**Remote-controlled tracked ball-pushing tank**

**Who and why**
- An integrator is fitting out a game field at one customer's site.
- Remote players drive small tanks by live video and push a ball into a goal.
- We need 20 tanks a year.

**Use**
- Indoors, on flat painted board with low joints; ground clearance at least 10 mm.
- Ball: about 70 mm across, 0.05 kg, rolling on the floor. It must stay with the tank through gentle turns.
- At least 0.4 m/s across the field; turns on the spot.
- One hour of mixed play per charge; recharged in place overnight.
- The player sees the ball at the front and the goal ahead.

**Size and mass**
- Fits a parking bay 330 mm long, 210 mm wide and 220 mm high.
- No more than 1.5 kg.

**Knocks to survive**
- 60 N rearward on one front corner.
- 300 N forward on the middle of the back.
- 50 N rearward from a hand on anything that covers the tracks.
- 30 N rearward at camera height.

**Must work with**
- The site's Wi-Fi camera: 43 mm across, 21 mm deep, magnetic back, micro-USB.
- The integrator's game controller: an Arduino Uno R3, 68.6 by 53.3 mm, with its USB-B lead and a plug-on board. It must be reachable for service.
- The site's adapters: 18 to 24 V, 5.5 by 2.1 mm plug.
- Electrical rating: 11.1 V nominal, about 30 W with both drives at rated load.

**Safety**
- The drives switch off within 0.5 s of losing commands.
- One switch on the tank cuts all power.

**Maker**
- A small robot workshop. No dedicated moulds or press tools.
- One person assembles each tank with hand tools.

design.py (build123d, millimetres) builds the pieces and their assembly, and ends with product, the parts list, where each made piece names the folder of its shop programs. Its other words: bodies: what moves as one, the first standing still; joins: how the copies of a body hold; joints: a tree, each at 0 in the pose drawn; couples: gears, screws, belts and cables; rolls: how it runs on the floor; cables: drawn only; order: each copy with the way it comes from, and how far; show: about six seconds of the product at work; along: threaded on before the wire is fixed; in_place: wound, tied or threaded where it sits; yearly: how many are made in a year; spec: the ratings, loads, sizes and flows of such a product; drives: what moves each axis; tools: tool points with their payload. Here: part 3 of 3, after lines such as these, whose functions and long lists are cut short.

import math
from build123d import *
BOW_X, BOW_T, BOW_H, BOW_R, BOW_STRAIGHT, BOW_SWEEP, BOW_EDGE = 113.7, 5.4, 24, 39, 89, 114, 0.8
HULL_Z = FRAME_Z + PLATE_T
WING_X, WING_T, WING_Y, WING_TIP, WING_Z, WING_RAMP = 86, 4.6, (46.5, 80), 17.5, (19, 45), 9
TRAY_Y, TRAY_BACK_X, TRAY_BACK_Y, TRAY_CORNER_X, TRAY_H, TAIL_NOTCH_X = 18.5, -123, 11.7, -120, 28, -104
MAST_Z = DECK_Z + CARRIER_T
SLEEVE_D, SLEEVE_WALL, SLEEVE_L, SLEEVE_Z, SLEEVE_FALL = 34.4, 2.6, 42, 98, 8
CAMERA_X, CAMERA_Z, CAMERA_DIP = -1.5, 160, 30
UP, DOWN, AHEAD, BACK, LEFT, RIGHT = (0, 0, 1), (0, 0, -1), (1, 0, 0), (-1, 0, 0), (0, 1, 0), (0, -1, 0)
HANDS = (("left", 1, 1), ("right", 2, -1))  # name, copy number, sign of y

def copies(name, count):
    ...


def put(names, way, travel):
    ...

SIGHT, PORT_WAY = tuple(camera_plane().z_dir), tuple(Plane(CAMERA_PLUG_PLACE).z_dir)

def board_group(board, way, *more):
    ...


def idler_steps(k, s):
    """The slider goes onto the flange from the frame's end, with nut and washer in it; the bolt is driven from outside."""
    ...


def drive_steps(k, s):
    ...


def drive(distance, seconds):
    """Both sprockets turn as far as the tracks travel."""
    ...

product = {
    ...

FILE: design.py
    "order": [
        {"put": ["Frame-1"]}, put(copies("Plate nut", 4) + copies("Wire clip", 2), DOWN, 35),
        *[step for steps in (drive_steps, idler_steps) for hand, k, s in HANDS for step in steps(k, s)],
        put("Pusher-1", UP, 30), put(["Plate screw-1", "Plate screw-2"], UP, 15), put("Tail-1", UP, 30), put(["Plate screw-3", "Plate screw-4"], UP, 15),
        {"group": "hull", "steps": [
            {"put": ["Hull tub-1"]}, put(copies("Hull insert", 4), DOWN, 8), put("Main switch-1", AHEAD, 25), put("Switch nut-1", BACK, 20),
            put("Charge socket-1", BACK, 22), put("Socket nut-1", AHEAD, 12),
            board_group("Power", UP), put("@power board", UP, 25), put(copies("Power board screw", 4), UP, 25), put(["Battery pack-1", "Grommet-1"], UP, 25)]},
        put("@hull", UP, 40), put(copies("Hull screw", 4), DOWN, 40),  # the motors' leads come up through the open tub
        {"group": "deck", "steps": [
            {"put": ["Deck-1"]}, put(copies("Lid insert", 4), DOWN, 8), put("Label-1", UP, 5),
            {"group": "carrier", "steps": [
                {"put": ["Carrier-1"]}, put(copies("Carrier insert", 2), DOWN, 8), put(copies("Driver insert", 4), UP, 15),
                board_group("Driver", UP, "Wifi module-1"), put("@driver board", UP, 20), put(copies("Driver screw", 4), UP, 20)]},
            put("@carrier", UP, 10), put(copies("Carrier screw", 2), DOWN, 20), put("Pack pad-1", DOWN, 12),
            {"group": "mast", "steps": [{"put": ["Sleeve mast-1"]}, put(copies("Mast insert", 4), DOWN, 8), put(copies("Controller insert", 3), BACK, 8), put(["Keeper-1", *copies("Cradle insert", 2)], SIGHT, 15)]},
            put("@mast", UP, 25), put(copies("Mast screw", 4), DOWN, 25)]},
        put("@deck", UP, 20), put(copies("Lid screw", 4), DOWN, 45),  # the three plugs pass up the wire way as the deck comes down, and go into the driver from above
        {"put": copies("Track", 2), "in_place": "wound"},  # laid round the wheels open, closed by its last pin, and tensioned in the idler's slot
        {"group": "guard", "steps": [{"put": ["Guard-1"]}, put(copies("Guard insert", 2), DOWN, 8)]}, put("@guard", UP, 70),
        put(copies("Guard screw", 2), DOWN, 35),
        put(copies("Controller washer", 3), BACK, 20), put(["Controller-1", "Controller socket-1", "Controller lamp-1"], BACK, 30),
        put(copies("Hex spacer", 3), BACK, 30), board_group("Shield", BACK), put("@shield board", BACK, 30), put(copies("Shield screw", 3), BACK, 20),
        put("Cage-1", BACK, 40), put(["Cage screw-1", "Cage screw-2"], LEFT, 15), put(["Cage screw-3", "Cage screw-4"], RIGHT, 15),
        put(["Camera-1", "Camera magnet-1", "Camera lens-1", "Camera blue lamp-1", "Camera green lamp-1"], SIGHT, 20), put("Camera plug-1", PORT_WAY, 8),
        put("Camera cradle-1", SIGHT, 30), put(copies("Cradle screw", 2), SIGHT, 35), put("Angle plug-1", UP, 15), put("USB joint-1", UP, 30), put("Joint band-1", UP, 15), put("Tail plug-1", UP, 10),
    ],
    "show": [drive(300, 2.2), drive(140, 1.4), drive(420, 1.2), drive(0, 1.8)],
    "spec": {"size": [292, 185, 196], "grams": 1150, "volts": 11.1, "watts": 30,
             # A crash at full speed on one springy tip of the bow or on the stiff tail, a hand on wing and tower, and a motor's own stall torque
             "loads": [{"on": "Pusher-1", "newtons": 60, "way": BACK, "at": [167, 78, HULL_Z - BOW_H / 2]},
                       {"on": "Tail-1", "newtons": 300, "way": AHEAD, "at": [TRAY_BACK_X, 0, HULL_Z]},
                       {"on": "Guard-1", "newtons": 50, "way": BACK, "at": [WING_X, WING_Y[1] - 5, HULL_Z + sum(WING_Z) / 2]},
                       {"on": "Sleeve mast-1", "newtons": 30, "way": BACK, "at": [CAMERA_X, 0, MAST_Z + SLEEVE_Z]},
                       *[{"joint": f"{hand} sprocket", "newton_metres": 0.65} for hand, k, s in HANDS]]},
}
